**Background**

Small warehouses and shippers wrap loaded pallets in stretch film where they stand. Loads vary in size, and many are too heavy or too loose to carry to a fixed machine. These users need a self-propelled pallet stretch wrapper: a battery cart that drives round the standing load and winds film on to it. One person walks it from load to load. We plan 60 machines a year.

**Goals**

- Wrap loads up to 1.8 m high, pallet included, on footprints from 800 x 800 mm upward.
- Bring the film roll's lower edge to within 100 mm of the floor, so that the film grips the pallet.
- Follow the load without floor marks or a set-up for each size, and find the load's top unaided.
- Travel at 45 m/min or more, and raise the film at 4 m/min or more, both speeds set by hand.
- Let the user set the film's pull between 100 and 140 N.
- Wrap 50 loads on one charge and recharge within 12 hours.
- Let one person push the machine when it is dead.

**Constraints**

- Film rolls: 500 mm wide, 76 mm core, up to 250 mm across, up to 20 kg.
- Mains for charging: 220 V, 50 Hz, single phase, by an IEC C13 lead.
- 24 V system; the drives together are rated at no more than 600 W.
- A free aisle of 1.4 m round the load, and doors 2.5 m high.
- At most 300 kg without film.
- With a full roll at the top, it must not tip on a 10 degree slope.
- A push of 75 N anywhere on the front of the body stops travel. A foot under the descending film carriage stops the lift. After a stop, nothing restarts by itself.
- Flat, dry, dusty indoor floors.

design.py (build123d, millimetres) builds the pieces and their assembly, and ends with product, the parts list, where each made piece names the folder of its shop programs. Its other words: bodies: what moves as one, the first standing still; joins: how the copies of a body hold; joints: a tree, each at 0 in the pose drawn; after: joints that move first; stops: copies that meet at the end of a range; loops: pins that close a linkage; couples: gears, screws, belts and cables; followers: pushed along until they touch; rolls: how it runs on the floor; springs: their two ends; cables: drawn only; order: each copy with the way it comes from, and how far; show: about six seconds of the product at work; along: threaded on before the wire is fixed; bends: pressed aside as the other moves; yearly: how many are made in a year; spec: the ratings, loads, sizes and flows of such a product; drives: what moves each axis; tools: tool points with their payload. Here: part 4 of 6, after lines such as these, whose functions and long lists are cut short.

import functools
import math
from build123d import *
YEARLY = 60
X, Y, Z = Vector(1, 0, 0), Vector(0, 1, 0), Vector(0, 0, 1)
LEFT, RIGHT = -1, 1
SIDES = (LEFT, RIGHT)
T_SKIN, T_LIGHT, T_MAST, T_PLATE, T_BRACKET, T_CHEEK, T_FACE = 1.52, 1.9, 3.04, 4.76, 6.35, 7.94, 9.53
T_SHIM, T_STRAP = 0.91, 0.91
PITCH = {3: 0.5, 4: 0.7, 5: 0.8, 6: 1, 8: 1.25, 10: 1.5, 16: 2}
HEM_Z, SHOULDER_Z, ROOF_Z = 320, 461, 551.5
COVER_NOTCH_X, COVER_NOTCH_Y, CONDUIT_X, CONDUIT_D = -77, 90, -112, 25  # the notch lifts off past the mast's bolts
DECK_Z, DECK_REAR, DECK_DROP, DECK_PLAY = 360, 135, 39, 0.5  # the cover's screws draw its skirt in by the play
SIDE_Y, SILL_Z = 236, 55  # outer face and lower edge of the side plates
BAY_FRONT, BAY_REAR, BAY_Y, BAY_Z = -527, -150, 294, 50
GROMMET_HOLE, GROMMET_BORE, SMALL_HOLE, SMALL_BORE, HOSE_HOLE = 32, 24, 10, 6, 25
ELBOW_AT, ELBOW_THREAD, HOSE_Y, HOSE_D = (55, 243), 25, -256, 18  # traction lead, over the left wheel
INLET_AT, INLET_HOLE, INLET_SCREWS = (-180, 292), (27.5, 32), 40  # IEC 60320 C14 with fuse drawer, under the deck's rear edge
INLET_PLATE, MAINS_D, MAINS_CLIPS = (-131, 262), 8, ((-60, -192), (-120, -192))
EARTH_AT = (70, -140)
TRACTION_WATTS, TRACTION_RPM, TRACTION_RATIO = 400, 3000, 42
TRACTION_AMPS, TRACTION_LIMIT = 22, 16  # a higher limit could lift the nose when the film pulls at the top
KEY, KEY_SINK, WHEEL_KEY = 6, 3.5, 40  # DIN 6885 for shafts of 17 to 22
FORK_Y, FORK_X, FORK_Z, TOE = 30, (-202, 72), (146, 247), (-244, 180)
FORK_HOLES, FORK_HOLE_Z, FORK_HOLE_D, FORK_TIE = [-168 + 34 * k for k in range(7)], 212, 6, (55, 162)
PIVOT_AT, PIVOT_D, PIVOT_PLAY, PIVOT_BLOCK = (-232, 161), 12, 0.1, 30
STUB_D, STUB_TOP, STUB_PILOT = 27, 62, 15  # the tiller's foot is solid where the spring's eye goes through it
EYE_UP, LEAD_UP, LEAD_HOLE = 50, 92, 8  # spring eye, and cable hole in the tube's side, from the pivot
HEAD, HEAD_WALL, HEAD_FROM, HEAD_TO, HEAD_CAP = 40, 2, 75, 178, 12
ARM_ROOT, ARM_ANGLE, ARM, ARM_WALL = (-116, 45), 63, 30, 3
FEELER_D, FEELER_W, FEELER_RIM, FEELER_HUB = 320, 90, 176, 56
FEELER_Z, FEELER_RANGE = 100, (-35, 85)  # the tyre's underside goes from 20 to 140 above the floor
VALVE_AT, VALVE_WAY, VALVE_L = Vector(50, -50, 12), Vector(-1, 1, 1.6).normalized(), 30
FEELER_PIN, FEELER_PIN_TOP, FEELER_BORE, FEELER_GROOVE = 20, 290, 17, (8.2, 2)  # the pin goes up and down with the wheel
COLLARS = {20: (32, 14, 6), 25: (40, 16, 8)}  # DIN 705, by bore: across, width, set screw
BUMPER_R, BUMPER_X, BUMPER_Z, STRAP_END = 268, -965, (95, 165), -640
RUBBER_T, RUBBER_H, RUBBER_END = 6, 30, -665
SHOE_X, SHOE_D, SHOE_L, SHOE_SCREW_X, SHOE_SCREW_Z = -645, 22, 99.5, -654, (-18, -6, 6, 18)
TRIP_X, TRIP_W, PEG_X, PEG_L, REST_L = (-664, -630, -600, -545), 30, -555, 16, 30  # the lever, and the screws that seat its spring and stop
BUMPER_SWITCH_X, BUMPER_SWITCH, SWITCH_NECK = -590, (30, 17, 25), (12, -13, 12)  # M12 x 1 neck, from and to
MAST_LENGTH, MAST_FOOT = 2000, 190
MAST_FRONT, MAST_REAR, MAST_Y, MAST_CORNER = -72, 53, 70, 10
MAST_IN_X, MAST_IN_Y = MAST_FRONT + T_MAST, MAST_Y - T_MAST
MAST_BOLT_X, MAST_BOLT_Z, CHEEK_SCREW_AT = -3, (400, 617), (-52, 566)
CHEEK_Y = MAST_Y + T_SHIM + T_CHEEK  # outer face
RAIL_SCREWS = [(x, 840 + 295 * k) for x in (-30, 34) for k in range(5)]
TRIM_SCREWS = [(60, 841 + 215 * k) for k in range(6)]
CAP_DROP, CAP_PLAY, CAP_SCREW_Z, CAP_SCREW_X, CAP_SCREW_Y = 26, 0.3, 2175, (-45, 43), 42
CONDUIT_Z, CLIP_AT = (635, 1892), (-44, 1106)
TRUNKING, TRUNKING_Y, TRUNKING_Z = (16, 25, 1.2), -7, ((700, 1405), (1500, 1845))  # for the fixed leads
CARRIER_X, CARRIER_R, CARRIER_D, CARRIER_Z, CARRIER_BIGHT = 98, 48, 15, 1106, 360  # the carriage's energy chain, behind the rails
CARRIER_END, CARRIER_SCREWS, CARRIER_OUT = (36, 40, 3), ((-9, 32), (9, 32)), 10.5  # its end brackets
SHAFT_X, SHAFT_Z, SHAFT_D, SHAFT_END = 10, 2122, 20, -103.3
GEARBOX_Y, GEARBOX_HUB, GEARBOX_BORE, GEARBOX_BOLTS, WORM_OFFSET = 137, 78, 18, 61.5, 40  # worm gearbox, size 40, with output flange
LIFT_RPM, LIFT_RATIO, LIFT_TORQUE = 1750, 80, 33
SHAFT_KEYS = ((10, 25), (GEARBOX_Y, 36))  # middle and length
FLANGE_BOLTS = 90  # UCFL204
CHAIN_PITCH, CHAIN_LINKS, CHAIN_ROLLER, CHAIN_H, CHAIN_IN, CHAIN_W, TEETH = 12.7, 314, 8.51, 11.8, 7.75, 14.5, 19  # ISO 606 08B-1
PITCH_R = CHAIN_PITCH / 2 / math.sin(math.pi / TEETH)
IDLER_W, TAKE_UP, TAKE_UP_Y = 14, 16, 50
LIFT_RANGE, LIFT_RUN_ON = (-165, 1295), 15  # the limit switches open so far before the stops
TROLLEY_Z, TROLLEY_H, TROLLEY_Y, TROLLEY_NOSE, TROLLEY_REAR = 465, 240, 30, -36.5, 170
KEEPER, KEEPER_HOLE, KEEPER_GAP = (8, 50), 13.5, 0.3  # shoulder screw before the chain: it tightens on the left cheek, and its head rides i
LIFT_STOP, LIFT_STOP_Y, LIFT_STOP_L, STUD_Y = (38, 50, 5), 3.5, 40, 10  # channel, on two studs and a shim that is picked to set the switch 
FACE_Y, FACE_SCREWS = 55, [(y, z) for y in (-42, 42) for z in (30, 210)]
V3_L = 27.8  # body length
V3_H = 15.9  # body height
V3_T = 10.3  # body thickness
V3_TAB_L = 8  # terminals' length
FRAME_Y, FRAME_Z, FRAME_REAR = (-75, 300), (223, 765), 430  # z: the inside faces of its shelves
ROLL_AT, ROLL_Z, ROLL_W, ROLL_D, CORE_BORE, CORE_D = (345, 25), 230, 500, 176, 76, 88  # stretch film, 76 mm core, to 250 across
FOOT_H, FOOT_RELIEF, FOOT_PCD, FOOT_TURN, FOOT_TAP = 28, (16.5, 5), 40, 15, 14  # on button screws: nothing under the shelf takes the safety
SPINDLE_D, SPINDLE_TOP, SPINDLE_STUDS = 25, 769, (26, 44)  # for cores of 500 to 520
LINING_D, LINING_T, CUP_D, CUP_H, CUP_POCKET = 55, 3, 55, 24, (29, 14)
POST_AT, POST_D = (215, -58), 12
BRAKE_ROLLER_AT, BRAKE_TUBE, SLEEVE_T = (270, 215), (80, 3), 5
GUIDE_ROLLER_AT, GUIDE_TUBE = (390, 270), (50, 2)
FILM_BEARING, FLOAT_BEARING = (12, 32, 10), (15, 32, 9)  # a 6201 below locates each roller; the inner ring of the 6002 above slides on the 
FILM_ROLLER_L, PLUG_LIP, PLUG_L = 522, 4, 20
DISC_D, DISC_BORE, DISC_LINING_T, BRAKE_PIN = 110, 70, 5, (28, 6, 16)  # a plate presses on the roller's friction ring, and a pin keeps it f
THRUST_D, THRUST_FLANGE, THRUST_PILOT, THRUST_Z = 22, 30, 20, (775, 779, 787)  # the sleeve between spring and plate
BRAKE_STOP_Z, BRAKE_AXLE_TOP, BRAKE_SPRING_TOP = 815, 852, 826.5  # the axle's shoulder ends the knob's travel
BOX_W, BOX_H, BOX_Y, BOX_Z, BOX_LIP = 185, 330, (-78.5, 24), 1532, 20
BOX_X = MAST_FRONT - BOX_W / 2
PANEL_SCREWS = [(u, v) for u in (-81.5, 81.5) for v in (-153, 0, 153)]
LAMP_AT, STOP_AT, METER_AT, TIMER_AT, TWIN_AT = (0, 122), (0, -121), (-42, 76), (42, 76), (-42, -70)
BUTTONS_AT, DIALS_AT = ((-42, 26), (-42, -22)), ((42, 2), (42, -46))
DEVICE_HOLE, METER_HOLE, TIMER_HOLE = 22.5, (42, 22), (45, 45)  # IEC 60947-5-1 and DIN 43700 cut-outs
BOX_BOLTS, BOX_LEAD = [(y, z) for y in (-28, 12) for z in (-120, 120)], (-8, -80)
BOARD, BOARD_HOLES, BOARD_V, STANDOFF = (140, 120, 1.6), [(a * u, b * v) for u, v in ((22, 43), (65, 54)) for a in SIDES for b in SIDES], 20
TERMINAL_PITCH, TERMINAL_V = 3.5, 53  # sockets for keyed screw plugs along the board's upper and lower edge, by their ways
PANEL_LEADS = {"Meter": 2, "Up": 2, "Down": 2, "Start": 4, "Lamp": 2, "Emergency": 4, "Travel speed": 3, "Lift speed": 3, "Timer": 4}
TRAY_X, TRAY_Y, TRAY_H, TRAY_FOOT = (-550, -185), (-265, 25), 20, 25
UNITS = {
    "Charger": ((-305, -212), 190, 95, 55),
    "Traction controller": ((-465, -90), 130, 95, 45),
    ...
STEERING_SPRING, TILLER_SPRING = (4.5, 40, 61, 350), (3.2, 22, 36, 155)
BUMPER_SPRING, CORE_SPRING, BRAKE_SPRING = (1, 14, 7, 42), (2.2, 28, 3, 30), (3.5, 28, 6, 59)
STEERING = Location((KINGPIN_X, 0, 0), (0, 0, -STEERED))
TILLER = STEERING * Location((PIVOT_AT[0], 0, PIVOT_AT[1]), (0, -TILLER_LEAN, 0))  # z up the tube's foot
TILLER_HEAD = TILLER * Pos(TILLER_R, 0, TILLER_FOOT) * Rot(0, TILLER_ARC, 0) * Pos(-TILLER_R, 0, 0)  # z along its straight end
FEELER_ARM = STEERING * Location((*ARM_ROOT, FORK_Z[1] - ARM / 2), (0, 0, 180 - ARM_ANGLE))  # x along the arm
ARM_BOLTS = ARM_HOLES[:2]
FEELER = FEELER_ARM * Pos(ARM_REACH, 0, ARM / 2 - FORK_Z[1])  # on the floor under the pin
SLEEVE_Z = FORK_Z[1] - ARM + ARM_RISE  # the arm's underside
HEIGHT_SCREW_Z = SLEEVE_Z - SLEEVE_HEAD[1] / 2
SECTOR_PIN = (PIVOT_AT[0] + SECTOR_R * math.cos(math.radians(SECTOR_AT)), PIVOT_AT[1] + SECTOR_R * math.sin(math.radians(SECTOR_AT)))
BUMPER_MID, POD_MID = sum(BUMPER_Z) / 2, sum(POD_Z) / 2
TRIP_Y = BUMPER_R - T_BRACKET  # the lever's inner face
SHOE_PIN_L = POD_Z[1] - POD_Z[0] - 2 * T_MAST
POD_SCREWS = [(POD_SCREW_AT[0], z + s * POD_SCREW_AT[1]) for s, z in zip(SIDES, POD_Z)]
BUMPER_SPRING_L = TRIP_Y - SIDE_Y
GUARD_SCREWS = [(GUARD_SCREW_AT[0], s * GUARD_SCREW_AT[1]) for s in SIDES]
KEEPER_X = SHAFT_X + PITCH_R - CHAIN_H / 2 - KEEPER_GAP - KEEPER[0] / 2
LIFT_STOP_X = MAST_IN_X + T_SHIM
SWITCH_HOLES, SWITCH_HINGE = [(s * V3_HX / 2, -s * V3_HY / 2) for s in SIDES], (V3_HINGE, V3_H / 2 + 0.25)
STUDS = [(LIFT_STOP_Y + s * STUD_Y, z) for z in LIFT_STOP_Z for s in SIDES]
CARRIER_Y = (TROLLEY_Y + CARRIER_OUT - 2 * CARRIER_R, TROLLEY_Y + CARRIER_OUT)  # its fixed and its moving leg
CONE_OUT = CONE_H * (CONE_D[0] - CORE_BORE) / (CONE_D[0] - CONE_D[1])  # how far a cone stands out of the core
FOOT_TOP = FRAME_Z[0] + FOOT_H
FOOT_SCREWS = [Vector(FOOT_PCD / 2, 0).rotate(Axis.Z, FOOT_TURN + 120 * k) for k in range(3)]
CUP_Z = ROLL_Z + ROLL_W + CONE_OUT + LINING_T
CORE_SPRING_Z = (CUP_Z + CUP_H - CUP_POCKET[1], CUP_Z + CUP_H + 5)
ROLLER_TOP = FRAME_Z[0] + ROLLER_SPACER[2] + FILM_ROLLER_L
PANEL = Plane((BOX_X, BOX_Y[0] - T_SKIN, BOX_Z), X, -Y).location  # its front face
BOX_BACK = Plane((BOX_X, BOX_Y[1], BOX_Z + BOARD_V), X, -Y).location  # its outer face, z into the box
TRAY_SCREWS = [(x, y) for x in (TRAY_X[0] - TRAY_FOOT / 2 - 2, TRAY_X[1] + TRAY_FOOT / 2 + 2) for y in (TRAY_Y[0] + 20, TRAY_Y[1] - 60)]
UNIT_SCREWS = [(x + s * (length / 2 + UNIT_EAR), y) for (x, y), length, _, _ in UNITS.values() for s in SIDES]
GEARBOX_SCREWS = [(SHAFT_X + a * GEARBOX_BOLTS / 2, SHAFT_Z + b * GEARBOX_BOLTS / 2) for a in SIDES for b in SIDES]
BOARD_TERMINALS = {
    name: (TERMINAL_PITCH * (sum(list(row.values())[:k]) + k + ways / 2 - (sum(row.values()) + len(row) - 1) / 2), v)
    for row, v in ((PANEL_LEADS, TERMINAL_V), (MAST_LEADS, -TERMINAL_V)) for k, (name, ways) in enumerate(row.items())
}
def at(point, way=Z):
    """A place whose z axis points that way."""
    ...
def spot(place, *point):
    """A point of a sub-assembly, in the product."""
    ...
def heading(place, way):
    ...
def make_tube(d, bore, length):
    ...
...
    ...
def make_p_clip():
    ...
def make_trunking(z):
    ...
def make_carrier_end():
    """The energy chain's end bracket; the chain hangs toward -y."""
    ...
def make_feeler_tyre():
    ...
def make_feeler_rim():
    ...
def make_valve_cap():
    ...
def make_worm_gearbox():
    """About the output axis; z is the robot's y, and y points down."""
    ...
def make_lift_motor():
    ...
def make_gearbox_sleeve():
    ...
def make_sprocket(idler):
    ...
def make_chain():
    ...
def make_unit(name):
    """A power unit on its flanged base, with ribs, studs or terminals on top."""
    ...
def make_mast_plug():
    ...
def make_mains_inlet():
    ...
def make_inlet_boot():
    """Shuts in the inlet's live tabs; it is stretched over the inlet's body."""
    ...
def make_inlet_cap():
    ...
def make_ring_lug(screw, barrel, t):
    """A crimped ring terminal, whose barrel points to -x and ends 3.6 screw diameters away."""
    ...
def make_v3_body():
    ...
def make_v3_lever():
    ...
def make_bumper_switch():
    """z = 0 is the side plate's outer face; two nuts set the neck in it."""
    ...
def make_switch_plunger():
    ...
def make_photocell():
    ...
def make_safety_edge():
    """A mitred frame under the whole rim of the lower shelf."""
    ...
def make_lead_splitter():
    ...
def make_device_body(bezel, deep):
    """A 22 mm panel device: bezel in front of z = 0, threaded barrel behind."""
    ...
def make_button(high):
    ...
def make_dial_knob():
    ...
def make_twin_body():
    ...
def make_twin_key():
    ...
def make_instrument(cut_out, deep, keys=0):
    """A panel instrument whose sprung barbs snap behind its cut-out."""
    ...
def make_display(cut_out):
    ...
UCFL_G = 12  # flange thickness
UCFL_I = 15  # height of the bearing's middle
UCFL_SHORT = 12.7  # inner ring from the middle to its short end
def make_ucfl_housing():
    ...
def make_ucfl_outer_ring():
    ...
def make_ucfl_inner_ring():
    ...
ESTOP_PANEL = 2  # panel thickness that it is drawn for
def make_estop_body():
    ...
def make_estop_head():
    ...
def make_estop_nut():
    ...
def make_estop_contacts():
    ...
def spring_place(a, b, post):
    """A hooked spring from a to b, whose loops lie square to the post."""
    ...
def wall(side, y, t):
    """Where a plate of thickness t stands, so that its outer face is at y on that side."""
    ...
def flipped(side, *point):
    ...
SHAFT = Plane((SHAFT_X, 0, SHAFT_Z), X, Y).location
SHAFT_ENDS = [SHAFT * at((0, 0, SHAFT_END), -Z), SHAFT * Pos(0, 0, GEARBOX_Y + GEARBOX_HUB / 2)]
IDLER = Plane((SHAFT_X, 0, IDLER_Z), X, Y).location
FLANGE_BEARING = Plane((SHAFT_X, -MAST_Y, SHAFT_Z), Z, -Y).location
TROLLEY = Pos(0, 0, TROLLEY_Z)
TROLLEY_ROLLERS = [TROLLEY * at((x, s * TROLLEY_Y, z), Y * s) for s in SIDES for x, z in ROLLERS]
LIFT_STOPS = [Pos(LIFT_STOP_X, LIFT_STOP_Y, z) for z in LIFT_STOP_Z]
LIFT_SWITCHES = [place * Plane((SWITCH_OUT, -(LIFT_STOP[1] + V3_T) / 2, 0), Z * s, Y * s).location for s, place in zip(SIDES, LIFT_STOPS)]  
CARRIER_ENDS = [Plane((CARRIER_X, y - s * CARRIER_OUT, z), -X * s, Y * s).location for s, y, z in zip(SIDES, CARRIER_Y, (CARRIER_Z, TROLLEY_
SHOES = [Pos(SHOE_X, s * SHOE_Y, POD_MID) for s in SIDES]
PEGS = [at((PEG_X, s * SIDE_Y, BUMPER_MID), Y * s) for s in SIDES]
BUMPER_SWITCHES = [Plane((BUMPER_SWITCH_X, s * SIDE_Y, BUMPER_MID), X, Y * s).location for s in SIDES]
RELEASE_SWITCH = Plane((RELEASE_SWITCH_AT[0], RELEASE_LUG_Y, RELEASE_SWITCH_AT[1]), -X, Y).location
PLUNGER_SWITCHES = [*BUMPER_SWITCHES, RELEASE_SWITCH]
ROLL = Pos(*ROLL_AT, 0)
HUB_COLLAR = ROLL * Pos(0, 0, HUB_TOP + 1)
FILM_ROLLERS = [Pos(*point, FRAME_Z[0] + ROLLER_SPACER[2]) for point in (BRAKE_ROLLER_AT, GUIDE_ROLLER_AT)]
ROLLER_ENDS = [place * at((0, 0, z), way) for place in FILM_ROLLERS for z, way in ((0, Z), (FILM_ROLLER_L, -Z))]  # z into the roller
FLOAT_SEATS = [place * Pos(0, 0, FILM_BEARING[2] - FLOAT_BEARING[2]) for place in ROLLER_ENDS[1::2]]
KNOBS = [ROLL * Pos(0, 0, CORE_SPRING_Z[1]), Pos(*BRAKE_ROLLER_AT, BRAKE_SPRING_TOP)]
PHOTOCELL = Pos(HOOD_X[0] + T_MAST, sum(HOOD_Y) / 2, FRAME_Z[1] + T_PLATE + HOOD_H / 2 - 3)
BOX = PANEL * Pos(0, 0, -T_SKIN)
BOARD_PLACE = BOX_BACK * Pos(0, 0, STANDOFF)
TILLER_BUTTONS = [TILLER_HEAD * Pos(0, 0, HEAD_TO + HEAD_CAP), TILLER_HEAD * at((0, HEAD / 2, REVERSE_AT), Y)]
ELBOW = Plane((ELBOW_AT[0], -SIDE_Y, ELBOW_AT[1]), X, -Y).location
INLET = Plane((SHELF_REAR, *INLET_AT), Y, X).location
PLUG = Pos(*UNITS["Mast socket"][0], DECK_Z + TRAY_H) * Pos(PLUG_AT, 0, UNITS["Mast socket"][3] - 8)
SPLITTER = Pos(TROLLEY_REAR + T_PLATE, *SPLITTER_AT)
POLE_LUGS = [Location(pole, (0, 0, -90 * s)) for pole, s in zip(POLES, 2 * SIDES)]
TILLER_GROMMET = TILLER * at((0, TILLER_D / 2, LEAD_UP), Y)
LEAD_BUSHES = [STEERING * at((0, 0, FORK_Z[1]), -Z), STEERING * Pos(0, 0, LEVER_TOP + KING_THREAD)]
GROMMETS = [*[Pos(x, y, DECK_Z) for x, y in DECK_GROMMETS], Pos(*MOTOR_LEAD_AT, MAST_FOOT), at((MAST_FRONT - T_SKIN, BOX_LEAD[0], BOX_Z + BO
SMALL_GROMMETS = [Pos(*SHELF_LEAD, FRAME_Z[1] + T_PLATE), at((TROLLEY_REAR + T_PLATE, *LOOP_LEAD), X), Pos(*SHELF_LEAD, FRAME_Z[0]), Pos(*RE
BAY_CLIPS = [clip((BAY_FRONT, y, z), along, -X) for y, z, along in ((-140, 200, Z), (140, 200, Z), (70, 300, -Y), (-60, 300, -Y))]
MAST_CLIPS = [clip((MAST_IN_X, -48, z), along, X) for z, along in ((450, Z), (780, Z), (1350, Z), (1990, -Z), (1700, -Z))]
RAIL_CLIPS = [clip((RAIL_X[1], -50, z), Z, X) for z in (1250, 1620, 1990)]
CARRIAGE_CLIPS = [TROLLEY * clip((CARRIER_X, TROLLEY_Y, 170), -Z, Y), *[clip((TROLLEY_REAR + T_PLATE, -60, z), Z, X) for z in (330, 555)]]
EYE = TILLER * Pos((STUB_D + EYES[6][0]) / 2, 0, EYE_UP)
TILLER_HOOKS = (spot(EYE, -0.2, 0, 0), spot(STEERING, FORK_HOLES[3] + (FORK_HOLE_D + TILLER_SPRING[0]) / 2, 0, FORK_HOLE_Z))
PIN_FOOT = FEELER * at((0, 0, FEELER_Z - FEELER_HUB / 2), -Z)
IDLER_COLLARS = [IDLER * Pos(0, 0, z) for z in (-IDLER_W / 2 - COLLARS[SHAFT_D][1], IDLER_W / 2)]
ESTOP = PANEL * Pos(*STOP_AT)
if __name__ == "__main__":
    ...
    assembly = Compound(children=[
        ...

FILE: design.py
        *[place * make_device_body(6, 24) for place in TILLER_BUTTONS],  # Drive button body
        *[place * make_button(7) for place in TILLER_BUTTONS],  # Drive button
        *[place * at((0, 0, -t), -Z) * make_ring_nut(22) for place, t in zip(TILLER_BUTTONS, (4, HEAD_WALL))],  # Drive button nut
        STEERING * at((PIVOT_AT[0], FORK_Y, PIVOT_AT[1]), -Y) * make_shoulder_screw(PIVOT_D, 2 * FORK_Y),  # Tiller pivot-1
        STEERING * at((PIVOT_AT[0], FORK_Y, PIVOT_AT[1]), Y) * make_nut(10),  # Pivot nut-1
        STEERING * at((SECTOR_PIN[0], FORK_Y, SECTOR_PIN[1]), Y) * make_weld_nut(),  # Stop nut-1
        STEERING * at((SECTOR_PIN[0], FORK_Y + 8, SECTOR_PIN[1]), Y) * make_screw("ISO4762", 10, 25),  # Tiller stop-1
        EYE * make_eye_bolt(6, 45),  # Eye bolt-1
        TILLER * at((-STUB_D / 2, 0, EYE_UP), -X) * make_nut(6),  # Eye nut-1
        STEERING * at((FORK_HOLES[3], -FORK_Y, FORK_HOLE_Z), Y) * make_spring_pin(FORK_HOLE_D, 2 * FORK_Y),  # Spring pin-1
        spring_place(*TILLER_HOOKS, heading(STEERING, Y)) * make_hooked_spring(TILLER_SPRING, (TILLER_HOOKS[1] - TILLER_HOOKS[0]).length),  # Tiller spring-1
        FEELER_ARM * make_feeler_arm(),  # Feeler arm-1
        *[FEELER_ARM * Pos(x, 0, -ARM / 2) * make_arm_bush() for x in ARM_BOLTS],  # Arm bush
        *[FEELER_ARM * Pos(x, 0, ARM / 2 + T_FACE) * make_screw("ISO4017", 8, 50) for x in ARM_BOLTS],  # Arm bolt
        *[FEELER_ARM * at((x, 0, -ARM / 2), -Z) * make_nut(8) for x in ARM_BOLTS],  # Arm nut
        FEELER * Pos(0, 0, SLEEVE_Z) * make_feeler_sleeve(),  # Feeler sleeve-1
        FEELER * at((FEELER_PIN / 2 - FEELER_GROOVE[1] + 12, 0, HEIGHT_SCREW_Z), X) * make_set_screw(8, 12),  # Height screw-1
        FEELER * make_feeler_pin(),  # Feeler pin-1
        PIN_FOOT * make_washer(*END_WASHER),  # Pin washer-1
        PIN_FOOT * Pos(0, 0, END_WASHER[2]) * make_screw("ISO7380", 8, 20),  # Pin screw-1
        FEELER * Pos(0, 0, FEELER_Z - FEELER_HUB / 2) * make_tube(32.6, FEELER_BORE, FEELER_HUB),  # Feeler bearings-1
        FEELER * Pos(0, 0, FEELER_Z) * make_feeler_rim(),  # Feeler rim-1
        FEELER * Pos(0, 0, FEELER_Z) * make_feeler_tyre(),  # Feeler tyre-1
        FEELER * Pos(0, 0, FEELER_Z) * at(VALVE_AT + VALVE_WAY * VALVE_L, VALVE_WAY) * make_valve_cap(),  # Valve cap-1
        Pos(0, 0, BUMPER_Z[0]) * make_bumper_strap(),  # Bumper strap-1
        *[Pos(0, 0, z) * make_bumper_rubber() for z in (BUMPER_Z[0], BUMPER_Z[1] - RUBBER_H)],  # Bumper rubber
        *[place * Pos(0, 0, -SHOE_L / 2) * make_bumper_shoe() for place in SHOES],  # Bumper shoe
        *[flipped(s, 0, s * TRIP_Y, BUMPER_MID) * make_bumper_lever() for s in SIDES],  # Bumper lever
        *[at((SHOE_SCREW_X, s * (BUMPER_R + T_STRAP), BUMPER_MID + z), Y * s) * make_screw("ISO7380", 5, 8) for s in SIDES for z in SHOE_SCREW_Z],  # Shoe screw
        *[place * at((0, 0, s * SHOE_L / 2), Z * s) * make_flanged_bush() for place in SHOES for s in SIDES],  # Shoe bush
        *[place * Pos(0, 0, -SHOE_PIN_L / 2) * make_bumper_pin() for place in SHOES],  # Bumper pin
        *[place * at((0, 0, s * (SHOE_PIN_L / 2 + T_MAST)), Z * s) * make_screw("ISO7380", 5, 12) for place in SHOES for s in SIDES],  # Pivot screw
        *[place * at((0, 0, BUMPER_SPRING_L), -Z) * make_screw("ISO4762", 6, REST_L) for place in PEGS],  # Rest screw
        *[place * at((0, 0, -T_PLATE), -Z) * make_screw("ISO4762", 6, PEG_L) for place in PEGS],  # Peg screw
        *[place * make_nut(6, False) for place in PEGS],  # Peg nut
        *[place * make_spring(BUMPER_SPRING, BUMPER_SPRING_L) for place in PEGS],  # Bumper spring
        *[flipped(s, 0, s * SIDE_Y, POD_MID) * make_bumper_pod() for s in SIDES],  # Bumper pod
        *[at((x, s * (SIDE_Y + T_MAST), z), Y * s) * make_screw("ISO7380", 6, 8) for s in SIDES for x, z in POD_SCREWS],  # Pod screw
        *[place * make_bumper_switch() for place in BUMPER_SWITCHES],  # Bumper switch
        RELEASE_SWITCH * make_bumper_switch(),  # Release switch-1
        *[place * make_switch_plunger() for place in PLUNGER_SWITCHES],  # Switch plunger
        *[place * at((0, 0, z), way) * make_nut(12, False) for place in PLUNGER_SWITCHES for z, way in ((-T_PLATE, -Z), (0, Z))],  # Switch nut
        Location() * make_mast(),  # Mast-1
        Pos(0, 0, MAST_FOOT) * make_mast_foot(),  # Mast foot-1
        *[place * Pos(-T_SHIM, 0, 0) * make_stop_shim() for place in LIFT_STOPS],  # Stop shim
        *[place * make_lift_stop() for place in LIFT_STOPS],  # Lift stop
        *[at((MAST_FRONT, y, z), X) * make_tube(6, 0, 16) for y, z in STUDS],  # Mast stud
        *[at((LIFT_STOP_X + LIFT_STOP[2], y, z), X) * make_nut(6, False) for y, z in STUDS],  # Stud nut
        *[place * Pos(0, 0, -V3_T / 2) * make_v3_body() for place in LIFT_SWITCHES],  # Limit switch
        *[place * Pos(0, 0, -V3_T / 2) * make_v3_lever() for place in LIFT_SWITCHES],  # Switch lever
        *[at(spot(place, *point, 0) - Y * V3_T / 2, -Y) * make_screw("ISO4762", 3, 16) for place in LIFT_SWITCHES for point in SWITCH_HOLES],  # Switch screw
        Pos(0, 0, MAST_FOOT + T_PLATE) * make_guard_foot(),  # Guard foot-1
        Pos(0, 0, MAST_FOOT + T_PLATE) * make_chain_guard(),  # Chain guard-1
        *[Pos(x, y, MAST_FOOT + T_PLATE) * make_screw("ISO4762", 6, 10) for x, y in GUARD_SCREWS],  # Guard screw
        Location() * make_rail(LEFT),  # Left rail-1
        Location() * make_rail(RIGHT),  # Right rail-1
        *[at((MAST_BOLT_X, s * (MAST_IN_Y - T_MAST), z), -Y * s) * make_weld_nut() for s in SIDES for z in MAST_BOLT_Z],  # Weld nut
        *[at((x, s * MAST_Y, z), Y * s) * make_screw("ISO7380", 6, 10) for s in SIDES for x, z in RAIL_SCREWS],  # Rail screw
        *[at((x, s * (MAST_IN_Y - T_MAST), z), -Y * s) * make_clinch_nut(6) for s in SIDES for x, z in RAIL_SCREWS],  # Rail nut
        *[at((MAST_BOLT_X, s * CHEEK_Y, z), Y * s) * make_washer(10.5, 20, 2) for s in SIDES for z in MAST_BOLT_Z],  # Mast washer
        *[at((MAST_BOLT_X, s * (CHEEK_Y + 2), z), Y * s) * make_screw("ISO4017", 10, 25) for s in SIDES for z in MAST_BOLT_Z],  # Mast bolt
        *[at((CHEEK_SCREW_AT[0], s * CHEEK_Y, CHEEK_SCREW_AT[1]), Y * s) * make_screw("ISO4762", 6, 16) for s in SIDES],  # Cheek screw
        *[at((CHEEK_SCREW_AT[0], s * MAST_IN_Y, CHEEK_SCREW_AT[1]), -Y * s) * make_clinch_nut(6) for s in SIDES],  # Cheek nut
        Location() * make_mast_trim(LEFT),  # Left mast strip-1
        Location() * make_mast_trim(RIGHT),  # Right mast strip-1
        *[at((x, s * (MAST_IN_Y + T_SKIN), z), Y * s) * make_screw("ISO7380", 5, 8) for s in SIDES for x, z in TRIM_SCREWS],  # Strip screw
        *[at((x, s * (MAST_IN_Y - T_MAST), z), -Y * s) * make_clinch_nut(5) for s in SIDES for x, z in TRIM_SCREWS],  # Strip nut
        Location() * make_mast_cap(),  # Mast cap-1
        *[at((MAST_FRONT, s * CAP_SCREW_Y, CAP_SCREW_Z), -X) * make_screw("ISO7380", 5, 10) for s in SIDES],  # Cap screw
        *[at((x, s * MAST_Y, CAP_SCREW_Z), Y * s) * make_screw("ISO7380", 5, 10) for s in SIDES for x in CAP_SCREW_X],  # Cap screw
        *[at((MAST_IN_X + T_MAST, s * CAP_SCREW_Y, CAP_SCREW_Z), X) * make_clinch_nut(5) for s in SIDES],  # Cap nut
        *[at((x, s * (MAST_IN_Y - CAP_PLAY - T_MAST), CAP_SCREW_Z), -Y * s) * make_clinch_nut(5) for s in SIDES for x in CAP_SCREW_X],  # Cap nut
        SHAFT * make_worm_gearbox(),  # Worm gearbox-1
        SHAFT * make_lift_motor(),  # Lift motor-1
        SHAFT * Pos(0, 0, GEARBOX_Y - GEARBOX_HUB / 2) * make_gearbox_sleeve(),  # Gearbox sleeve-1
        *[at((x, MAST_IN_Y, z), -Y) * make_screw("ISO4017", 8, 16) for x, z in GEARBOX_SCREWS],  # Gearbox bolt
        SHAFT * make_lift_shaft(),  # Lift shaft-1
        SHAFT * Pos(SHAFT_D / 2 - KEY_SINK, 0, SHAFT_KEYS[0][0]) * make_key(SHAFT_KEYS[0][1]),  # Sprocket key-1
        SHAFT * Pos(GEARBOX_BORE / 2 - KEY_SINK, 0, SHAFT_KEYS[1][0]) * make_key(SHAFT_KEYS[1][1]),  # Gearbox key-1
        *[place * make_washer(*END_WASHER) for place in SHAFT_ENDS],  # Shaft washer
        *[place * Pos(0, 0, END_WASHER[2]) * make_screw("ISO7380", 8, 16) for place in SHAFT_ENDS],  # Shaft screw
        SHAFT * make_sprocket(False),  # Drive sprocket-1
        SHAFT * at((SHAFT_D / 2 - KEY_SINK + KEY + 16, 0, 14), X) * make_set_screw(6, 16),  # Sprocket screw-1
        FLANGE_BEARING * make_ucfl_housing(),  # Flange bearing-1
        FLANGE_BEARING * Pos(0, 0, UCFL_I) * make_ucfl_outer_ring(),  # Flange bearing insert-1
        FLANGE_BEARING * Pos(0, 0, UCFL_I - UCFL_SHORT) * make_ucfl_inner_ring(),  # Flange bearing ring-1
        *[FLANGE_BEARING * Pos(s * FLANGE_BOLTS / 2, 0, UCFL_G) * make_screw("ISO4017", 10, 30) for s in SIDES],  # Bearing bolt
        *[FLANGE_BEARING * at((s * FLANGE_BOLTS / 2, 0, -T_MAST), -Z) * make_nut(10) for s in SIDES],  # Bearing nut
        IDLER * make_idler_pin(),  # Idler pin-1
        IDLER * Rot(0, 0, 180) * make_sprocket(True),  # Idler sprocket-1
        IDLER * Pos(0, 0, -IDLER_W / 2) * make_tube(28.6, SHAFT_D, IDLER_W),  # Idler bearing-1
        *[place * make_set_collar(SHAFT_D) for place in IDLER_COLLARS],  # Idler collar
        *[place * at((SHAFT_D / 2 + 8, 0, COLLARS[SHAFT_D][1] / 2), X) * make_set_screw(6, 8) for place in IDLER_COLLARS],  # Idler collar screw
        *[at((SHAFT_X, s * TAKE_UP_Y, MAST_FOOT), -Z) * make_screw("ISO4017", 8, 80) for s in SIDES],  # Take-up screw
        *[Pos(SHAFT_X, s * TAKE_UP_Y, MAST_FOOT + T_PLATE) * make_nut(8, False) for s in SIDES],  # Take-up nut
        Location() * make_chain(),  # Chain-1
        TROLLEY * wall(LEFT, TROLLEY_Y, T_BRACKET) * make_trolley_cheek(LEFT),  # Left trolley cheek-1
        TROLLEY * wall(RIGHT, TROLLEY_Y, T_BRACKET) * make_trolley_cheek(RIGHT),  # Right trolley cheek-1
        TROLLEY * Pos(TROLLEY_REAR, 0, 0) * make_trolley_face(),  # Trolley face-1
        TROLLEY * make_chain_comb(),  # Chain comb-1
        TROLLEY * at((KEEPER_X, T_BRACKET - TROLLEY_Y, TROLLEY_H / 2), Y) * make_shoulder_screw(*KEEPER),  # Chain keeper-1
        *[place * Pos(0, 0, 0.1) * make_trolley_roller() for place in TROLLEY_ROLLERS],  # Trolley roller
        *[place * make_shoulder_screw(10, 16) for place in TROLLEY_ROLLERS],  # Roller pin
        *[place * at((0, 0, -T_BRACKET), -Z) * make_nut(8, False) for place in TROLLEY_ROLLERS],  # Roller nut
        Pos(MAST_IN_X, *CLIP_AT) * make_cable_saddle(),  # Cable saddle-1
        *[at((MAST_IN_X + 2, CLIP_AT[0], CLIP_AT[1] + s * 9), X) * make_screw("ISO7380", 3, 5) for s in SIDES],  # Saddle screw
        Pos(MAST_IN_X, TRUNKING_Y, 0) * make_trunking(TRUNKING_Z[0]),  # Lower trunking-1
        Pos(MAST_IN_X, TRUNKING_Y, 0) * make_trunking(TRUNKING_Z[1]),  # Upper trunking-1
        *[place * make_cable_clip() for place in (*BAY_CLIPS, *MAST_CLIPS, *RAIL_CLIPS, *CARRIAGE_CLIPS)],  # Cable clip
        Pos(0, CARRIER_Y[0] + CARRIER_OUT, CARRIER_Z) * make_carrier_lug(),  # Carrier lug-1
        *[place * make_carrier_end() for place in CARRIER_ENDS],  # Carrier end
        *[place * Pos(x, y, CARRIER_END[2]) * make_screw("ISO7380", 4, 8) for place in CARRIER_ENDS for x, y in CARRIER_SCREWS],  # Carrier screw
        Location() * make_carriage_frame(),  # Carriage frame-1
        Pos(*POST_AT, FRAME_Z[0]) * make_carriage_post(),  # Carriage post-1
        Pos(0, 0, FRAME_Z[1] + T_PLATE) * make_photocell_hood(),  # Photocell hood-1
        *[TROLLEY * at((TROLLEY_REAR + T_PLATE, y, z), X) * make_screw("ISO4762", 8, 16) for y, z in FACE_SCREWS],  # Carriage screw
        PHOTOCELL * make_photocell(),  # Photocell-1
        *[PHOTOCELL * at((12, 0, s * 9), X) * make_screw("ISO4762", 3, 16) for s in SIDES],  # Photocell screw
        Pos(0, 0, FRAME_Z[0] - T_PLATE) * make_safety_edge(),  # Safety edge-1
        SPLITTER * make_lead_splitter(),  # Lead splitter-1
        SPLITTER * at((12, 0, 0), X) * make_screw("ISO4762", 4, 16),  # Splitter screw-1
        ROLL * make_roll_spindle(),  # Roll spindle-1
        ROLL * Pos(0, 0, FRAME_Z[0]) * make_spindle_foot(),  # Spindle foot-1
        *[ROLL * at(point + Z * (FRAME_Z[0] - T_PLATE), -Z) * make_screw("ISO7380", 6, 16) for point in FOOT_SCREWS],  # Foot screw
        ROLL * Pos(0, 0, FOOT_TOP) * make_brake_lining(),  # Brake lining-1
        ROLL * Pos(0, 0, CUP_Z - LINING_T) * make_keyed_lining(),  # Keyed lining-1
        ROLL * Pos(0, 0, ROLL_Z) * make_roll_hub(),  # Roll hub-1
        ROLL * at((0, 0, ROLL_Z + ROLL_W + CONE_OUT), -Z) * make_roll_cone(),  # Roll cone-1
        HUB_COLLAR * make_set_collar(SPINDLE_D),  # Cone collar-1
        HUB_COLLAR * at((SPINDLE_D / 2 + 8, 0, COLLARS[SPINDLE_D][1] / 2), X) * make_set_screw(8, 8),  # Cone collar screw-1
        ROLL * Pos(0, 0, ROLL_Z) * make_tube(CORE_D, CORE_BORE, ROLL_W),  # Film core-1
        ROLL * Pos(0, 0, ROLL_Z) * make_tube(ROLL_D, CORE_D, ROLL_W),  # Film roll-1
        ROLL * Pos(0, 0, CUP_Z) * make_brake_cup(),  # Brake cup-1
        ROLL * Pos(0, 0, CORE_SPRING_Z[0]) * make_spring(CORE_SPRING, CORE_SPRING_Z[1] - CORE_SPRING_Z[0]),  # Core spring-1
        *[place * make_washer(*KNOB_WASHER) for place in KNOBS],  # Knob washer
        KNOBS[0] * Pos(0, 0, KNOB_WASHER[2]) * make_star_knob(50, 10),  # Core knob-1

        FILM_ROLLERS[0] * Pos(0, 0, PLUG_LIP) * make_roller_tube(BRAKE_TUBE),  # Brake roller tube-1
        FILM_ROLLERS[0] * make_roller_sleeve(),  # Roller sleeve-1
        FILM_ROLLERS[1] * Pos(0, 0, PLUG_LIP) * make_roller_tube(GUIDE_TUBE),  # Guide roller tube-1
        ROLLER_ENDS[1] * make_roller_plug(BRAKE_TUBE, DISC_D),  # Brake disc-1
        ROLLER_ENDS[0] * make_roller_plug(BRAKE_TUBE, BRAKE_TUBE[0]),  # Brake roller plug-1
        *[place * make_roller_plug(GUIDE_TUBE, GUIDE_TUBE[0]) for place in ROLLER_ENDS[2:]],  # Guide roller plug
        *[place * make_bearing_ring(FILM_BEARING, False) for place in FILM_ROLLERS],  # Roller bearing outer
        *[place * make_bearing_ring(FILM_BEARING, True) for place in FILM_ROLLERS],  # Roller bearing inner
        *[place * make_bearing_ring(FLOAT_BEARING, False) for place in FLOAT_SEATS],  # Floating bearing outer
        *[place * make_bearing_ring(FLOAT_BEARING, True) for place in FLOAT_SEATS],  # Floating bearing inner
        *[place * at((0, 0, 0), -Z) * make_roller_spacer() for place in FILM_ROLLERS],  # Roller spacer
        Pos(*BRAKE_ROLLER_AT, 0) * make_roller_axle(True),  # Brake axle-1
        Pos(*GUIDE_ROLLER_AT, 0) * make_roller_axle(False),  # Roller axle-1
        *[at((*point, FRAME_Z[0] - T_PLATE), -Z) * make_screw("ISO7380", 6, 16) for point in (BRAKE_ROLLER_AT, GUIDE_ROLLER_AT)],  # Roller screw
        Pos(*BRAKE_ROLLER_AT, ROLLER_TOP) * make_disc_lining(),  # Disc lining-1
        Pos(*BRAKE_ROLLER_AT, ROLLER_TOP + DISC_LINING_T) * make_brake_plate(),  # Brake plate-1
        Pos(*BRAKE_ROLLER_AT, FRAME_Z[1] + T_PLATE) * at((BRAKE_PIN[0], 0, 0), -Z) * make_spring_pin(*BRAKE_PIN[1:]),  # Brake pin-1
        Pos(*BRAKE_ROLLER_AT, 0) * make_brake_sleeve(),  # Brake sleeve-1
        Pos(*BRAKE_ROLLER_AT, THRUST_Z[1]) * make_spring(BRAKE_SPRING, BRAKE_SPRING_TOP - THRUST_Z[1]),  # Brake spring-1
        KNOBS[1] * Pos(0, 0, KNOB_WASHER[2]) * make_star_knob(50, 10),  # Brake knob-1
        BOX * make_box_body(),  # Box body-1
        *[Pos(BOX_X, sum(BOX_Y) / 2, BOX_Z + s * (BOX_H - T_SKIN) / 2) * make_box_end() for s in SIDES],  # Box end
        *[BOX * at((u, v, -T_SKIN), -Z) * make_clinch_nut(4) for u, v in PANEL_SCREWS],  # Clinch nut
        *[BOX_BACK * Pos(u, v, 0) * make_tube(4.2, 3, STANDOFF) for u, v in BOARD_HOLES],  # Stand-off
        *[at((MAST_IN_X, y, BOX_Z + z), X) * make_screw("ISO7380", 6, 10) for y, z in BOX_BOLTS],  # Box bolt
        *[at((MAST_FRONT - T_SKIN, y, BOX_Z + z), -X) * make_clinch_nut(6) for y, z in BOX_BOLTS],  # Box nut
        BOARD_PLACE * make_logic_board(),  # Logic board-1
        *[BOARD_PLACE * Pos(u, v, BOARD[2]) * make_screw("ISO4762", 3, 6) for u, v in BOARD_HOLES],  # Board screw
        PANEL * make_panel(),  # Panel-1
        *[PANEL * Pos(u, v, 0) * make_screw("ISO7380", 4, 8) for u, v in PANEL_SCREWS],  # Panel screw
        PANEL * Pos(*LAMP_AT) * make_device_body(4, 40),  # Lamp body-1
        PANEL * Pos(*LAMP_AT) * make_button(13),  # Lamp lens-1
        *[PANEL * Pos(*point) * make_device_body(11, 40) for point in BUTTONS_AT],  # Lift button body
        *[PANEL * Pos(*point) * make_button(14) for point in BUTTONS_AT],  # Lift button
        *[PANEL * Pos(*point) * make_device_body(9, 35) for point in DIALS_AT],  # Speed dial body
        *[PANEL * Pos(*point) * make_dial_knob() for point in DIALS_AT],  # Speed knob
        PANEL * Pos(*TWIN_AT) * make_twin_body(),  # Twin button body-1
        PANEL * Pos(*TWIN_AT) * Pos(-11, 0, 8) * make_twin_key(),  # Start key-1
        PANEL * Pos(*TWIN_AT) * Pos(11, 0, 8) * make_twin_key(),  # Stop key-1
        ESTOP * make_estop_body(),  # Emergency stop body-1
        ESTOP * make_estop_head(),  # Emergency stop head-1
        ESTOP * Pos(0, 0, ESTOP_PANEL - T_SKIN) * make_estop_nut(),  # Emergency stop nut-1
        ESTOP * make_estop_contacts(),  # Emergency stop contacts-1
        *[PANEL * at((u, v, -T_SKIN), -Z) * make_ring_nut(22) for u, v in (LAMP_AT, *BUTTONS_AT, *DIALS_AT, TWIN_AT)],  # Panel nut
        PANEL * Pos(*METER_AT) * make_instrument(METER_HOLE, 30),  # Battery meter-1
        PANEL * Pos(*METER_AT) * make_display(METER_HOLE),  # Meter display-1
        PANEL * Pos(*TIMER_AT) * make_instrument(TIMER_HOLE, 58, 4),  # Timer-1
        PANEL * Pos(*TIMER_AT) * make_display(TIMER_HOLE),  # Timer display-1
        Pos(0, 0, DECK_Z) * make_power_tray(),  # Power tray-1
        *[Pos(x, y, DECK_Z + T_LIGHT) * make_screw("ISO4762", 4, 8) for x, y in TRAY_SCREWS],  # Tray screw
        Pos(*UNITS["Charger"][0], DECK_Z + TRAY_H) * make_unit("Charger"),  # Charger-1
        Pos(*UNITS["Traction controller"][0], DECK_Z + TRAY_H) * make_unit("Traction controller"),  # Traction controller-1
        Pos(*UNITS["Lift controller"][0], DECK_Z + TRAY_H) * make_unit("Lift controller"),  # Lift controller-1
        Pos(*UNITS["Contactor"][0], DECK_Z + TRAY_H) * make_unit("Contactor"),  # Contactor-1
        Pos(*UNITS["Fuse block"][0], DECK_Z + TRAY_H) * make_unit("Fuse block"),  # Fuse block-1
        Pos(*UNITS["Terminal strip"][0], DECK_Z + TRAY_H) * make_unit("Terminal strip"),  # Terminal strip-1
        Pos(*UNITS["Mast socket"][0], DECK_Z + TRAY_H) * make_unit("Mast socket"),  # Mast socket-1
        PLUG * make_mast_plug(),  # Mast plug-1
        *[Pos(x, y, DECK_Z + TRAY_H + 3) * make_screw("ISO4762", 4, 8) for x, y in UNIT_SCREWS],  # Unit screw
        *[at((x, y, DECK_Z + TRAY_H - T_LIGHT), -Z) * make_clinch_nut(4) for x, y in UNIT_SCREWS],  # Unit nut
        INLET * make_mains_inlet(),  # Mains inlet-1
        *[INLET * Pos(s * INLET_SCREWS / 2, 0, 3) * make_countersunk_screw() for s in SIDES],  # Inlet screw
        INLET * make_inlet_boot(),  # Inlet boot-1
        INLET * make_inlet_cap(),  # Inlet cap-1
        *[Pos(x, y, DECK_Z) * make_p_clip() for x, y in MAINS_CLIPS],  # Mains clip
        *[Pos(x, y, DECK_Z + 2.4) * make_screw("ISO4762", 4, 8) for x, y in MAINS_CLIPS],  # Clip screw
        Pos(*EARTH_AT, DECK_Z) * make_washer(5.3, 10, 0.6),  # Earth lock washer-1
        Pos(*EARTH_AT, DECK_Z + 0.6) * make_ring_lug(5, 5, 0.8),  # Earth lug-1
        Pos(*EARTH_AT, DECK_Z + 1.4) * make_screw("ISO7380", 5, 8),  # Earth screw-1
        ELBOW * make_elbow_gland(),  # Elbow gland-1
        ELBOW * at((0, 0, -T_PLATE), -Z) * make_ring_nut(ELBOW_THREAD),  # Gland nut-1
        *[place * make_grommet(GROMMET_HOLE, GROMMET_BORE) for place in GROMMETS],  # Grommet
        *[place * make_grommet(SMALL_HOLE, SMALL_BORE) for place in SMALL_GROMMETS],  # Small grommet
        *[at((MAST_FRONT, 0, z), -X) * make_grommet(GROMMET_HOLE, CONDUIT_D, T_MAST) for z in CONDUIT_Z],  # Conduit grommet
        at((BAY_REAR, HOSE_Y, ELBOW_AT[1]), X) * make_grommet(HOSE_HOLE, HOSE_D),  # Hose grommet-1
        *[place * make_lead_bush() for place in LEAD_BUSHES],  # Lead bush
        TILLER_GROMMET * make_grommet(LEAD_HOLE, 5.2, 3),  # Tiller grommet-1
    ])


# ---------------------------------------------------------------- the product

GREY, RED, ZINC, BLACK = "#9c9e9d paint", "#b5101e paint", "zinc steel", "black plastic"
MILD, SHEET, STAINLESS, ALLOY, ACETAL = "mild steel S235", "steel DC01", "stainless steel 304", "aluminium 6061-T6", "acetal (POM)"


def made(material, finish, *names, **more):
    return {name: {"folder": name.lower().replace(" ", "_"), "material": material, "finish": finish, **more} for name in names}


def standard(size, *names, **more):
    return {name: {"bought": size, **more} for name in names}


def sold(what, material, finish, grams, *threads, **more):
    return {"bought": what, "material": material, "finish": finish, "grams": grams, **({"threads": list(threads)} if threads else {}), **more}


def thread(male, d, start, end, pitch=None):
    return {"male": male, "d": d, "pitch": pitch or PITCH[d], "from": list(start), "to": list(end)}


def shoulder_screw(d, length, grams):
    size, stud = SHOULDERS[d][:2]
    return sold(f"shoulder screw {d} x {length}, M{size}, ISO 7379, 12.9", "alloy steel 12.9", "blackened steel", grams, thread(True, size, (0, 0, 0), (0, 0, -stud)))


def set_collar(bore, grams):
    d, wide, screw = COLLARS[bore]
    return sold(f"set collar DIN 705 A {bore}", "steel", ZINC, grams, thread(False, screw, (bore / 2, 0, wide / 2), (d / 2, 0, wide / 2)))


def each(name, *numbers):
    return [f"{name}-{k}" for k in numbers]


def all_of(name, count):
    return each(name, *range(1, count + 1))


def half_of(name, count, side):
    """The copies on one side: the left ones are numbered first."""
    copies = all_of(name, count)
    return copies[:count // 2] if side == LEFT else copies[count // 2:]


def joined(how, copy, *others):
    return [[copy, other, how] for other in others]


def put(copies, way=None, travel=60, **more):
    step = {"put": [copies] if isinstance(copies, str) else copies, **more}
    return {**step, "from": list(way), "travel": travel} if way else step


def group(name, steps, way=None, travel=60, **more):
    return [{"group": name, "steps": steps}, put("@" + name, way, travel, **more)]


def both_sides(name, count, travel=60):
    """Each copy goes in from its own side; with a negative travel, from the inside."""
    return [put(half_of(name, count, s), Y * math.copysign(1, s * travel), abs(travel)) for s in SIDES]


def through_door(copies, side, up=25):
    """Lifted off its place, and out of the bay on that side."""
    return put(copies, path=[[0, 0, up], [0, 200 * side, 0]])


def pod_steps(k, s):
    """One side of the bumper: the switch and the spring's peg go on the chassis, the shoe into its pod."""
    return [
        *group(f"bumper switch {k}", [put([f"Bumper switch-{k}", f"Switch plunger-{k}"]), put(f"Switch nut-{2 * k - 1}", Y * s, 40)], -Y * s, 40), put(f"Switch nut-{2 * k}", Y * s),
        put(f"Peg screw-{k}", -Y * s, 30), put(f"Peg nut-{k}", Y * s), put(f"Bumper spring-{k}", Y * s),
        *group(f"pod {k}", [
            put(f"Bumper pod-{k}"),
            *group(f"shoe {k}", [put(f"Bumper shoe-{k}"), put(f"Bumper lever-{k}", Y * s), put(f"Shoe bush-{2 * k - 1}", -Z), put(f"Shoe bush-{2 * k}", Z),
                                 put(f"Bumper pin-{k}", Z, 110), put(f"Rest screw-{k}", -Y * s)], -Y * s),
            put(f"Pivot screw-{2 * k - 1}", -Z), put(f"Pivot screw-{2 * k}", Z),
        ], Y * s),
        put(half_of("Pod screw", 4, s), Y * s),
    ]


def stop_steps(k):
    return [put(f"Stop shim-{k}", X, 200),
            *group(f"lift stop {k}", [put(f"Lift stop-{k}"), put([f"Limit switch-{k}", f"Switch lever-{k}"], -Y), put(each("Switch screw", 2 * k - 1, 2 * k), -Y)], X, 200),
            put(each("Stud nut", 2 * k - 1, 2 * k), X, 200)]


def roller_steps(k, name, *fittings):
    return group(f"{name.lower()} roller", [
        put(f"{name} roller tube-1"), *fittings,
        *[put([f"{bearing} bearing outer-{k}", f"{bearing} bearing inner-{k}"], way) for bearing, way in (("Roller", -Z), ("Floating", Z))]], Y, 150)


def joint(name, kind, on, point, axis, **more):
    return {"name": name, "type": kind, "on": on, "moves": name, "at": list(point), "axis": list(axis), **more}


def cable(d, finish, *stops):
    """Stops are points on the frame, or (body, point)."""
    stops = [s if isinstance(s, tuple) and isinstance(s[0], str) else ("frame", s) for s in stops]
    points = [Vector(p) for _, p in stops]
    legs = [(b - a).normalized() for a, b in zip(points, points[1:])]
    ways = [(m + n).normalized() for m, n in zip(legs[:1] + legs, legs + legs[-1:])]
    return {"d": d, "finish": finish, "through": [[body, list(p), list(way)] for (body, _), p, way in zip(stops, points, ways)]}


def terminal(unit, along=0.0, aside=0):
    (x, y), length, _, high = UNITS[unit]
    return Vector(x + along * length, y + aside, DECK_Z + TRAY_H + high)


def jumper(d, finish, a, b):
    top = max(a.Z, b.Z, TRAY_TOP + 55) + 3 * d
    return cable(d, finish, a, (a * 3 + b) / 4 + Z * (top - (3 * a.Z + b.Z) / 4), (a + b * 3) / 4 + Z * (top - (a.Z + 3 * b.Z) / 4), b)


TRANSAXLE = f"differential transaxle 24 V {TRACTION_WATTS} W, {TRACTION_RPM} rpm motor, {TRACTION_RATIO}:1, with spring brake"
GEARMOTOR = f"worm gear motor, size 40, {LIFT_RATIO}:1, 24 V 200 W {LIFT_RPM} rpm, self-locking"
DRIVE_WHEEL, FRONT_WHEEL = "solid rubber wheel 225 x 50, keyed bore 20", "solid rubber wheel 180 x 45 on a pressed steel centre, roller bearing, bore 20"
FEELER_WHEEL, FILM = "pneumatic wheel 3.50-6, 320 x 90, ball bearings, bore 17", "stretch film roll 500 mm, 23 micron, on a 76 mm core"
UCFL, IDLER_UNIT = "oval flanged bearing unit UCFL204, shaft 20, bolts 90 apart", "idler sprocket 08B-1, 19 teeth, with ball bearing, bore 20"
LIMIT, PLUNGER = "lever microswitch V3, roller lever 25 mm, 5 A 250 V", "plunger limit switch, M12 panel mount, 1 NC, 24 V 5 A, opens after 0.5 mm"
OIL_DAMPER = "hydraulic damper 8/18, stroke 200, eyes 12, for any position, 300 N at 0.12 m/s pushed in, free on the way out"
LAMP = "signal lamp 22 mm, LED, 24 V, green"
PUSH, SHORT_PUSH = "push button 22 mm, momentary, 1 NO, 24 V", "short push button 22 mm, momentary, 1 NO, 24 V"
DIAL, TWIN = "panel potentiometer 22 mm, 10k linear", "twin push button 22 mm, start 1 NO and stop 1 NC, 24 V"
E_STOP, METER, TIMER = "emergency stop button 22 mm, 40 mm head, twist release, 2 NC", "battery meter 24 V, snap-in", "digital timer 48 x 48, 24 V, snap-in"
BATTERY_SWITCH = "battery isolator switch 24 V 100 A, 22 mm panel mount, with removable key"
BARREL = thread(True, 22, (0, 0, 0), (0, 0, -16), 1.5)
WHEEL_RPM = TRACTION_RPM / TRACTION_RATIO  # 71 rpm: 50 m/min
WHEEL_TORQUE = round(0.75 * TRACTION_WATTS / (WHEEL_RPM * math.pi / 30) / 2)  # N m at each wheel
LIMITED_TORQUE = round(WHEEL_TORQUE * TRACTION_LIMIT / TRACTION_AMPS, 1)  # what the controller's limit lets through
LIFT_PER_TURN, LIFT_FORCE = TEETH * CHAIN_PITCH, round(1000 * LIFT_TORQUE / PITCH_R, -1)
STEER_LEFT, STEER_RIGHT = heading(STEERING, -Y), heading(STEERING, Y)
HEAD_UP, HEAD_RIGHT = heading(TILLER_HEAD, Z), heading(TILLER_HEAD, Y)
TRAY_TOP = DECK_Z + TRAY_H
CORE_RANGE = [round(360 * (z - top) / PITCH[10]) for z, top in ((CORE_SPRING_Z[1] + KNOB_WASHER[2], SPINDLE_TOP + SPINDLE_STUDS[1]), (CORE_SPRING_Z[1], CUP_Z + CUP_H))]
# The roller's spring gives 200 N as set and 400 N where the knob meets the axle's shoulder: with the core brake, 90 to 160 N of film pull.
BRAKE_RANGE = [round(360 * (z - top) / PITCH[10]) for z, top in ((BRAKE_SPRING_TOP + KNOB_WASHER[2], BRAKE_AXLE_TOP), (BRAKE_SPRING_TOP, BRAKE_STOP_Z))]
BUMPER_SWING = round(math.degrees((BUMPER_SPRING_L + T_PLATE - PEG_L - HEADS["ISO4762"][6][1]) / (PEG_X + 3 - SHOE_X)), 1)
LIFT_LIMITS = (LIFT_RANGE[0] + LIFT_RUN_ON, LIFT_RANGE[1] - LIFT_RUN_ON)
HANDS = (("left", LEFT), ("right", RIGHT))
BOX_HOLE = Vector(MAST_FRONT, BOX_LEAD[0], BOX_Z + BOX_LEAD[1])
RISER_X = MAST_IN_X + TRUNKING[0] / 2
WIRE_RED, WIRE_BLACK, WIRE_GREY, WIRE_EARTH = "red plastic", "black rubber", "grey plastic", "green and yellow plastic"


def on_board(name, above=9, out=0):
    u, v = BOARD_TERMINALS[name]
    return spot(BOARD_PLACE, u, v + math.copysign(out, v), BOARD[2] + above)


def to_board(name, y, z):
    """The last stops of a lead that comes from the mast, through the grommet at y and z from its middle."""
    hole = BOX_HOLE + Vector(0, y, z)
    return [hole + X * 6, hole - X * 12, (hole - X * 40 + on_board(name, 8, 25)) / 2, on_board(name, 8, 20), on_board(name, 8, 4)]


def panel_wire(name, point, deep, way):
    aside = X * TERMINAL_PITCH * (way - (PANEL_LEADS[name] - 1) / 2)
    back, bow = spot(PANEL, *point, -deep), on_board(name, 22, 22)
    stops = (back, back + Y * 12, Vector(bow.X, -8, (bow.Z + back.Z) / 2), bow, on_board(name, 9, 14), on_board(name, 8, 4))
    return cable(2, (WIRE_RED, WIRE_BLACK, WIRE_GREY, "blue plastic")[way], *[p + aside for p in stops])


def through_deck(k, x=0, y=0):
    """Up through a grommet, at x and y from its middle."""
    return [GROMMETS[k].position + Vector(x, y, z) for z in (-25, 0, 20)]


def from_pole(k):
    """From a lug's barrel or, on the plus pole, from the fuse."""
    end = 21.6 if k else 62
    return [spot(POLE_LUGS[k], -end - x, 0, z) for x, z in ((0, 3.4), (20, 8), (36, 35), (13, 62))]


def from_inlet(y, x):
    """From the tabs, out of the boot and up through the deck."""
    return [*[spot(INLET, 0, y, z) for z in (-32, -55)], spot(INLET, 0, y + 8, -85), *through_deck(2, x)]


def through(*clips):
    return [spot(place, x, 0, 5) for place in clips for x in (-12, 12)]


def over(point, high=22):
    return [point + Z * high, point]


def up_the_mast(y, lengths):
    """From the plug, through the conduit, into the mast and up so many lengths of trunking."""
    return [*[spot(PLUG, x, y, z) for x, z in ((50, 28), (85, 36))], *[point + Y * y for point in LOWER_CONDUIT], (MAST_IN_X + 7, y, CONDUIT_Z[0] + 2),
            *[Vector(RISER_X, TRUNKING_Y + 1.3 * y, z + up) for ends in TRUNKING_Z[:lengths] for z, ups in zip(ends, ((-15, 30), (-30, 10))) for up in ups]]


def from_limit(k):
    """From the NC tab at the switch's end round to the common tab under it."""
    end, under = V3_L / 2 + V3_TAB_L, -V3_H / 2 - V3_TAB_L
    return [spot(LIFT_SWITCHES[k], x, y, 0) for x, y in ((end, 4.5), (end + 14, -2), (end + 2, under - 4), (-9, under - 2))]


def bumper_lead(k, side, *way):
    start = spot(BUMPER_SWITCHES[k], BUMPER_SWITCH[0] / 2, 0, SWITCH_NECK[1] - 15)
    return cable(4, WIRE_GREY, start, start + X * 20, (BAY_FRONT - 8, side * 152, BUMPER_MID + 25), *through(BAY_CLIPS[k]), *way,
                 *through_deck(3, 0, 5 * side), (-560, 5 * side - 50, TRAY_TOP + 75), *over(terminal("Terminal strip", 0.12 + 0.06 * side, 10)))


LOWER_CONDUIT = [Vector(x, 0, z) for x, z in ((CONDUIT_X, ROOF_Z - 40), (CONDUIT_X, ROOF_Z + 20), (CONDUIT_X + 14, CONDUIT_Z[0] - 14), (MAST_FRONT + 2, CONDUIT_Z[0]))]
UPPER_CONDUIT = [Vector(x, y, CONDUIT_Z[1] + z) for x, y, z in ((MAST_FRONT + 2, 0, 0), (-150, 0, 0), (-225, 70, 12), (-150, 145, 45), (SHAFT_X - 52, 150, 65))]
HOSE = [Vector(x, HOSE_Y, ELBOW_AT[1]) for x in (BAY_REAR - T_PLATE, -60, ELBOW_AT[0] - 20)]
EARTH = Vector(EARTH_AT[0] - 18, EARTH_AT[1], DECK_Z + 3)
BIGHT = [Vector(CARRIER_X, sum(CARRIER_Y) / 2, CARRIER_BIGHT) + (Y * CARRIER_R).rotate(Axis.X, -45 * k) for k in range(5)]
CARRIER = [*[("lift", spot(CARRIER_ENDS[1], 0, y, CARRIER_OUT)) for y in (20, -10)], *BIGHT, BIGHT[-1] + Z * 60, *[spot(CARRIER_ENDS[0], 0, y, CARRIER_OUT) for y in (-60, 20)]]

product = {
    "name": "Self-propelled pallet stretch wrapper",
    "yearly": YEARLY,
    "pieces": {
        **made(MILD, GREY, "Deck", "Battery bay", "Left front plate", "Right front plate", "Left rear plate", "Right rear plate", "Mast shelf", "Inlet plate", "Release lug",
               "Buffer post", "Spring anchor", "Damper post", "Battery stop", "Bumper pod", "Mast", "Mast foot", "Mast cap", "Chain guard", "Guard foot", "Carriage frame", "Carriage post",
               "Photocell hood", "Left rail", "Right rail", "Carrier lug"),
        **made(MILD, "#b9bbba paint", "Mast cheek"),
        **made(SHEET, RED, "Cover shell", "Cover nose", "Cover left corner", "Cover right corner", "Cover end", "Battery door", "Left mast strip", "Right mast strip"),
        **made(MILD, RED, "Bumper shoe", "Bumper lever"),
        **made(MILD, ZINC, "Steering boss", "Fork top", "Left fork cheek", "Right fork cheek", "Tail bar", "Steering lug", "Fork spacer", "Lever spacer", "Spring lever", "Pivot block",
               "Tiller sector", "Tiller grip", "Tiller head", "Head plate", "Arm bush", "Feeler pin", "Feeler sleeve", "Kingpin spacer", "Post spacer", "Bumper pin", "Lift stop",
               "Left trolley cheek", "Right trolley cheek", "Trolley face", "Chain comb", "Brake cup", "Roller spacer", "Brake sleeve"),
        **made(MILD, "blackened steel", "Brake plate"),
        **made("structural steel S355", ZINC, "Kingpin", "Front axle", "Tiller foot", "Tiller tube", "Feeler arm"),
        **made("steel C45", "blackened steel", "Lift shaft", "Idler pin", "Roller axle", "Brake axle"),
        **made("steel C45", ZINC, "Roll spindle", threads=[thread(True, d, (0, 0, z), (0, 0, z + s * stud)) for d, z, s, stud in zip((16, 10), (FOOT_TOP, SPINDLE_TOP), SIDES, SPINDLE_STUDS)]),
        **made(MILD, ZINC, "Spindle foot", threads=[thread(False, 16, (0, 0, FOOT_H - FOOT_RELIEF[1]), (0, 0, 0))]),
        **made("galvanised steel DX51D", ZINC, "Battery strap", "Power tray", "Mast shim", "Stop shim"),
        **made(STAINLESS, "brushed stainless steel", "Box body", "Box end", "Panel"),
        **made(ALLOY, "aluminium", "Brake roller tube", "Guide roller tube", "Brake roller plug", "Guide roller plug", "Brake disc"),
        **made(ACETAL, BLACK, "Trolley roller", "Roll hub"),
        **made("PA12", BLACK, "Roll cone", "Head cap"),
        **made("phenolic laminate", "brown plastic", "Brake lining", "Keyed lining", "Disc lining"),
        **made("rubber NR", "#33373a rubber", "Bumper rubber", "Roller sleeve"),
        **made("spring steel", RED, "Bumper strap"),
        **made("spring steel", "blackened steel", "Steering spring", "Tiller spring", "Bumper spring", "Core spring", "Brake spring"),
        **made("FR4", "green", "Logic board"),
        **standard("ISO7380 M6x12", "Cover screw", finish=ZINC), **standard("ISO7380 M6x10", "Rail screw", finish="blackened steel"), **standard("ISO7380 M6x10", "Box bolt"),
        **standard("ISO7380 M6x8", "Pod screw", finish=ZINC), **standard("ISO7380 M5x12", "Pivot screw", finish=ZINC), **standard("ISO7380 M5x10", "Cap screw"),
        **standard("ISO7380 M5x8", "Strip screw", "Shoe screw", "Earth screw", finish=ZINC), **standard("ISO7380 M4x8", "Panel screw", "Carrier screw", finish=ZINC),
        **standard("ISO7380 M3x5", "Saddle screw"), **standard("ISO7380 M8x16", "Shaft screw"), **standard("ISO7380 M8x20", "Pin screw"),
        **standard("ISO10642 M3x8", "Inlet screw"), **standard("TAPPING 3.9x9.5", "Head screw"),
        **standard("ISO4762 M3x6", "Board screw"), **standard("ISO4762 M3x8", "Catch screw"), **standard("ISO4762 M3x16", "Photocell screw", "Switch screw"),
        **standard("ISO4762 M4x8", "Unit screw", "Tray screw", "Clip screw"), **standard("ISO4762 M4x16", "Splitter screw"),
        **standard("ISO4762 M6x10", "Guard screw"), **standard("ISO4762 M6x16", "Cheek screw", "Peg screw"), **standard("ISO7380 M6x16", "Roller screw", "Foot screw"),
        **standard("ISO4762 M6x30", "Rest screw"), "Chain keeper": shoulder_screw(*KEEPER, 27),
        **standard("ISO4762 M8x20", "Hub screw", "Boss screw"), **standard("ISO4762 M8x16", "Carriage screw"), **standard("ISO4762 M10x20", "Steering stop"),
        **standard("ISO4762 M10x25", "Tiller stop"), **standard("ISO4762 M10x75", "Tie bolt", finish="blackened steel"),
        **standard("ISO4017 M6x12", "Pole screw", "Strap screw"),
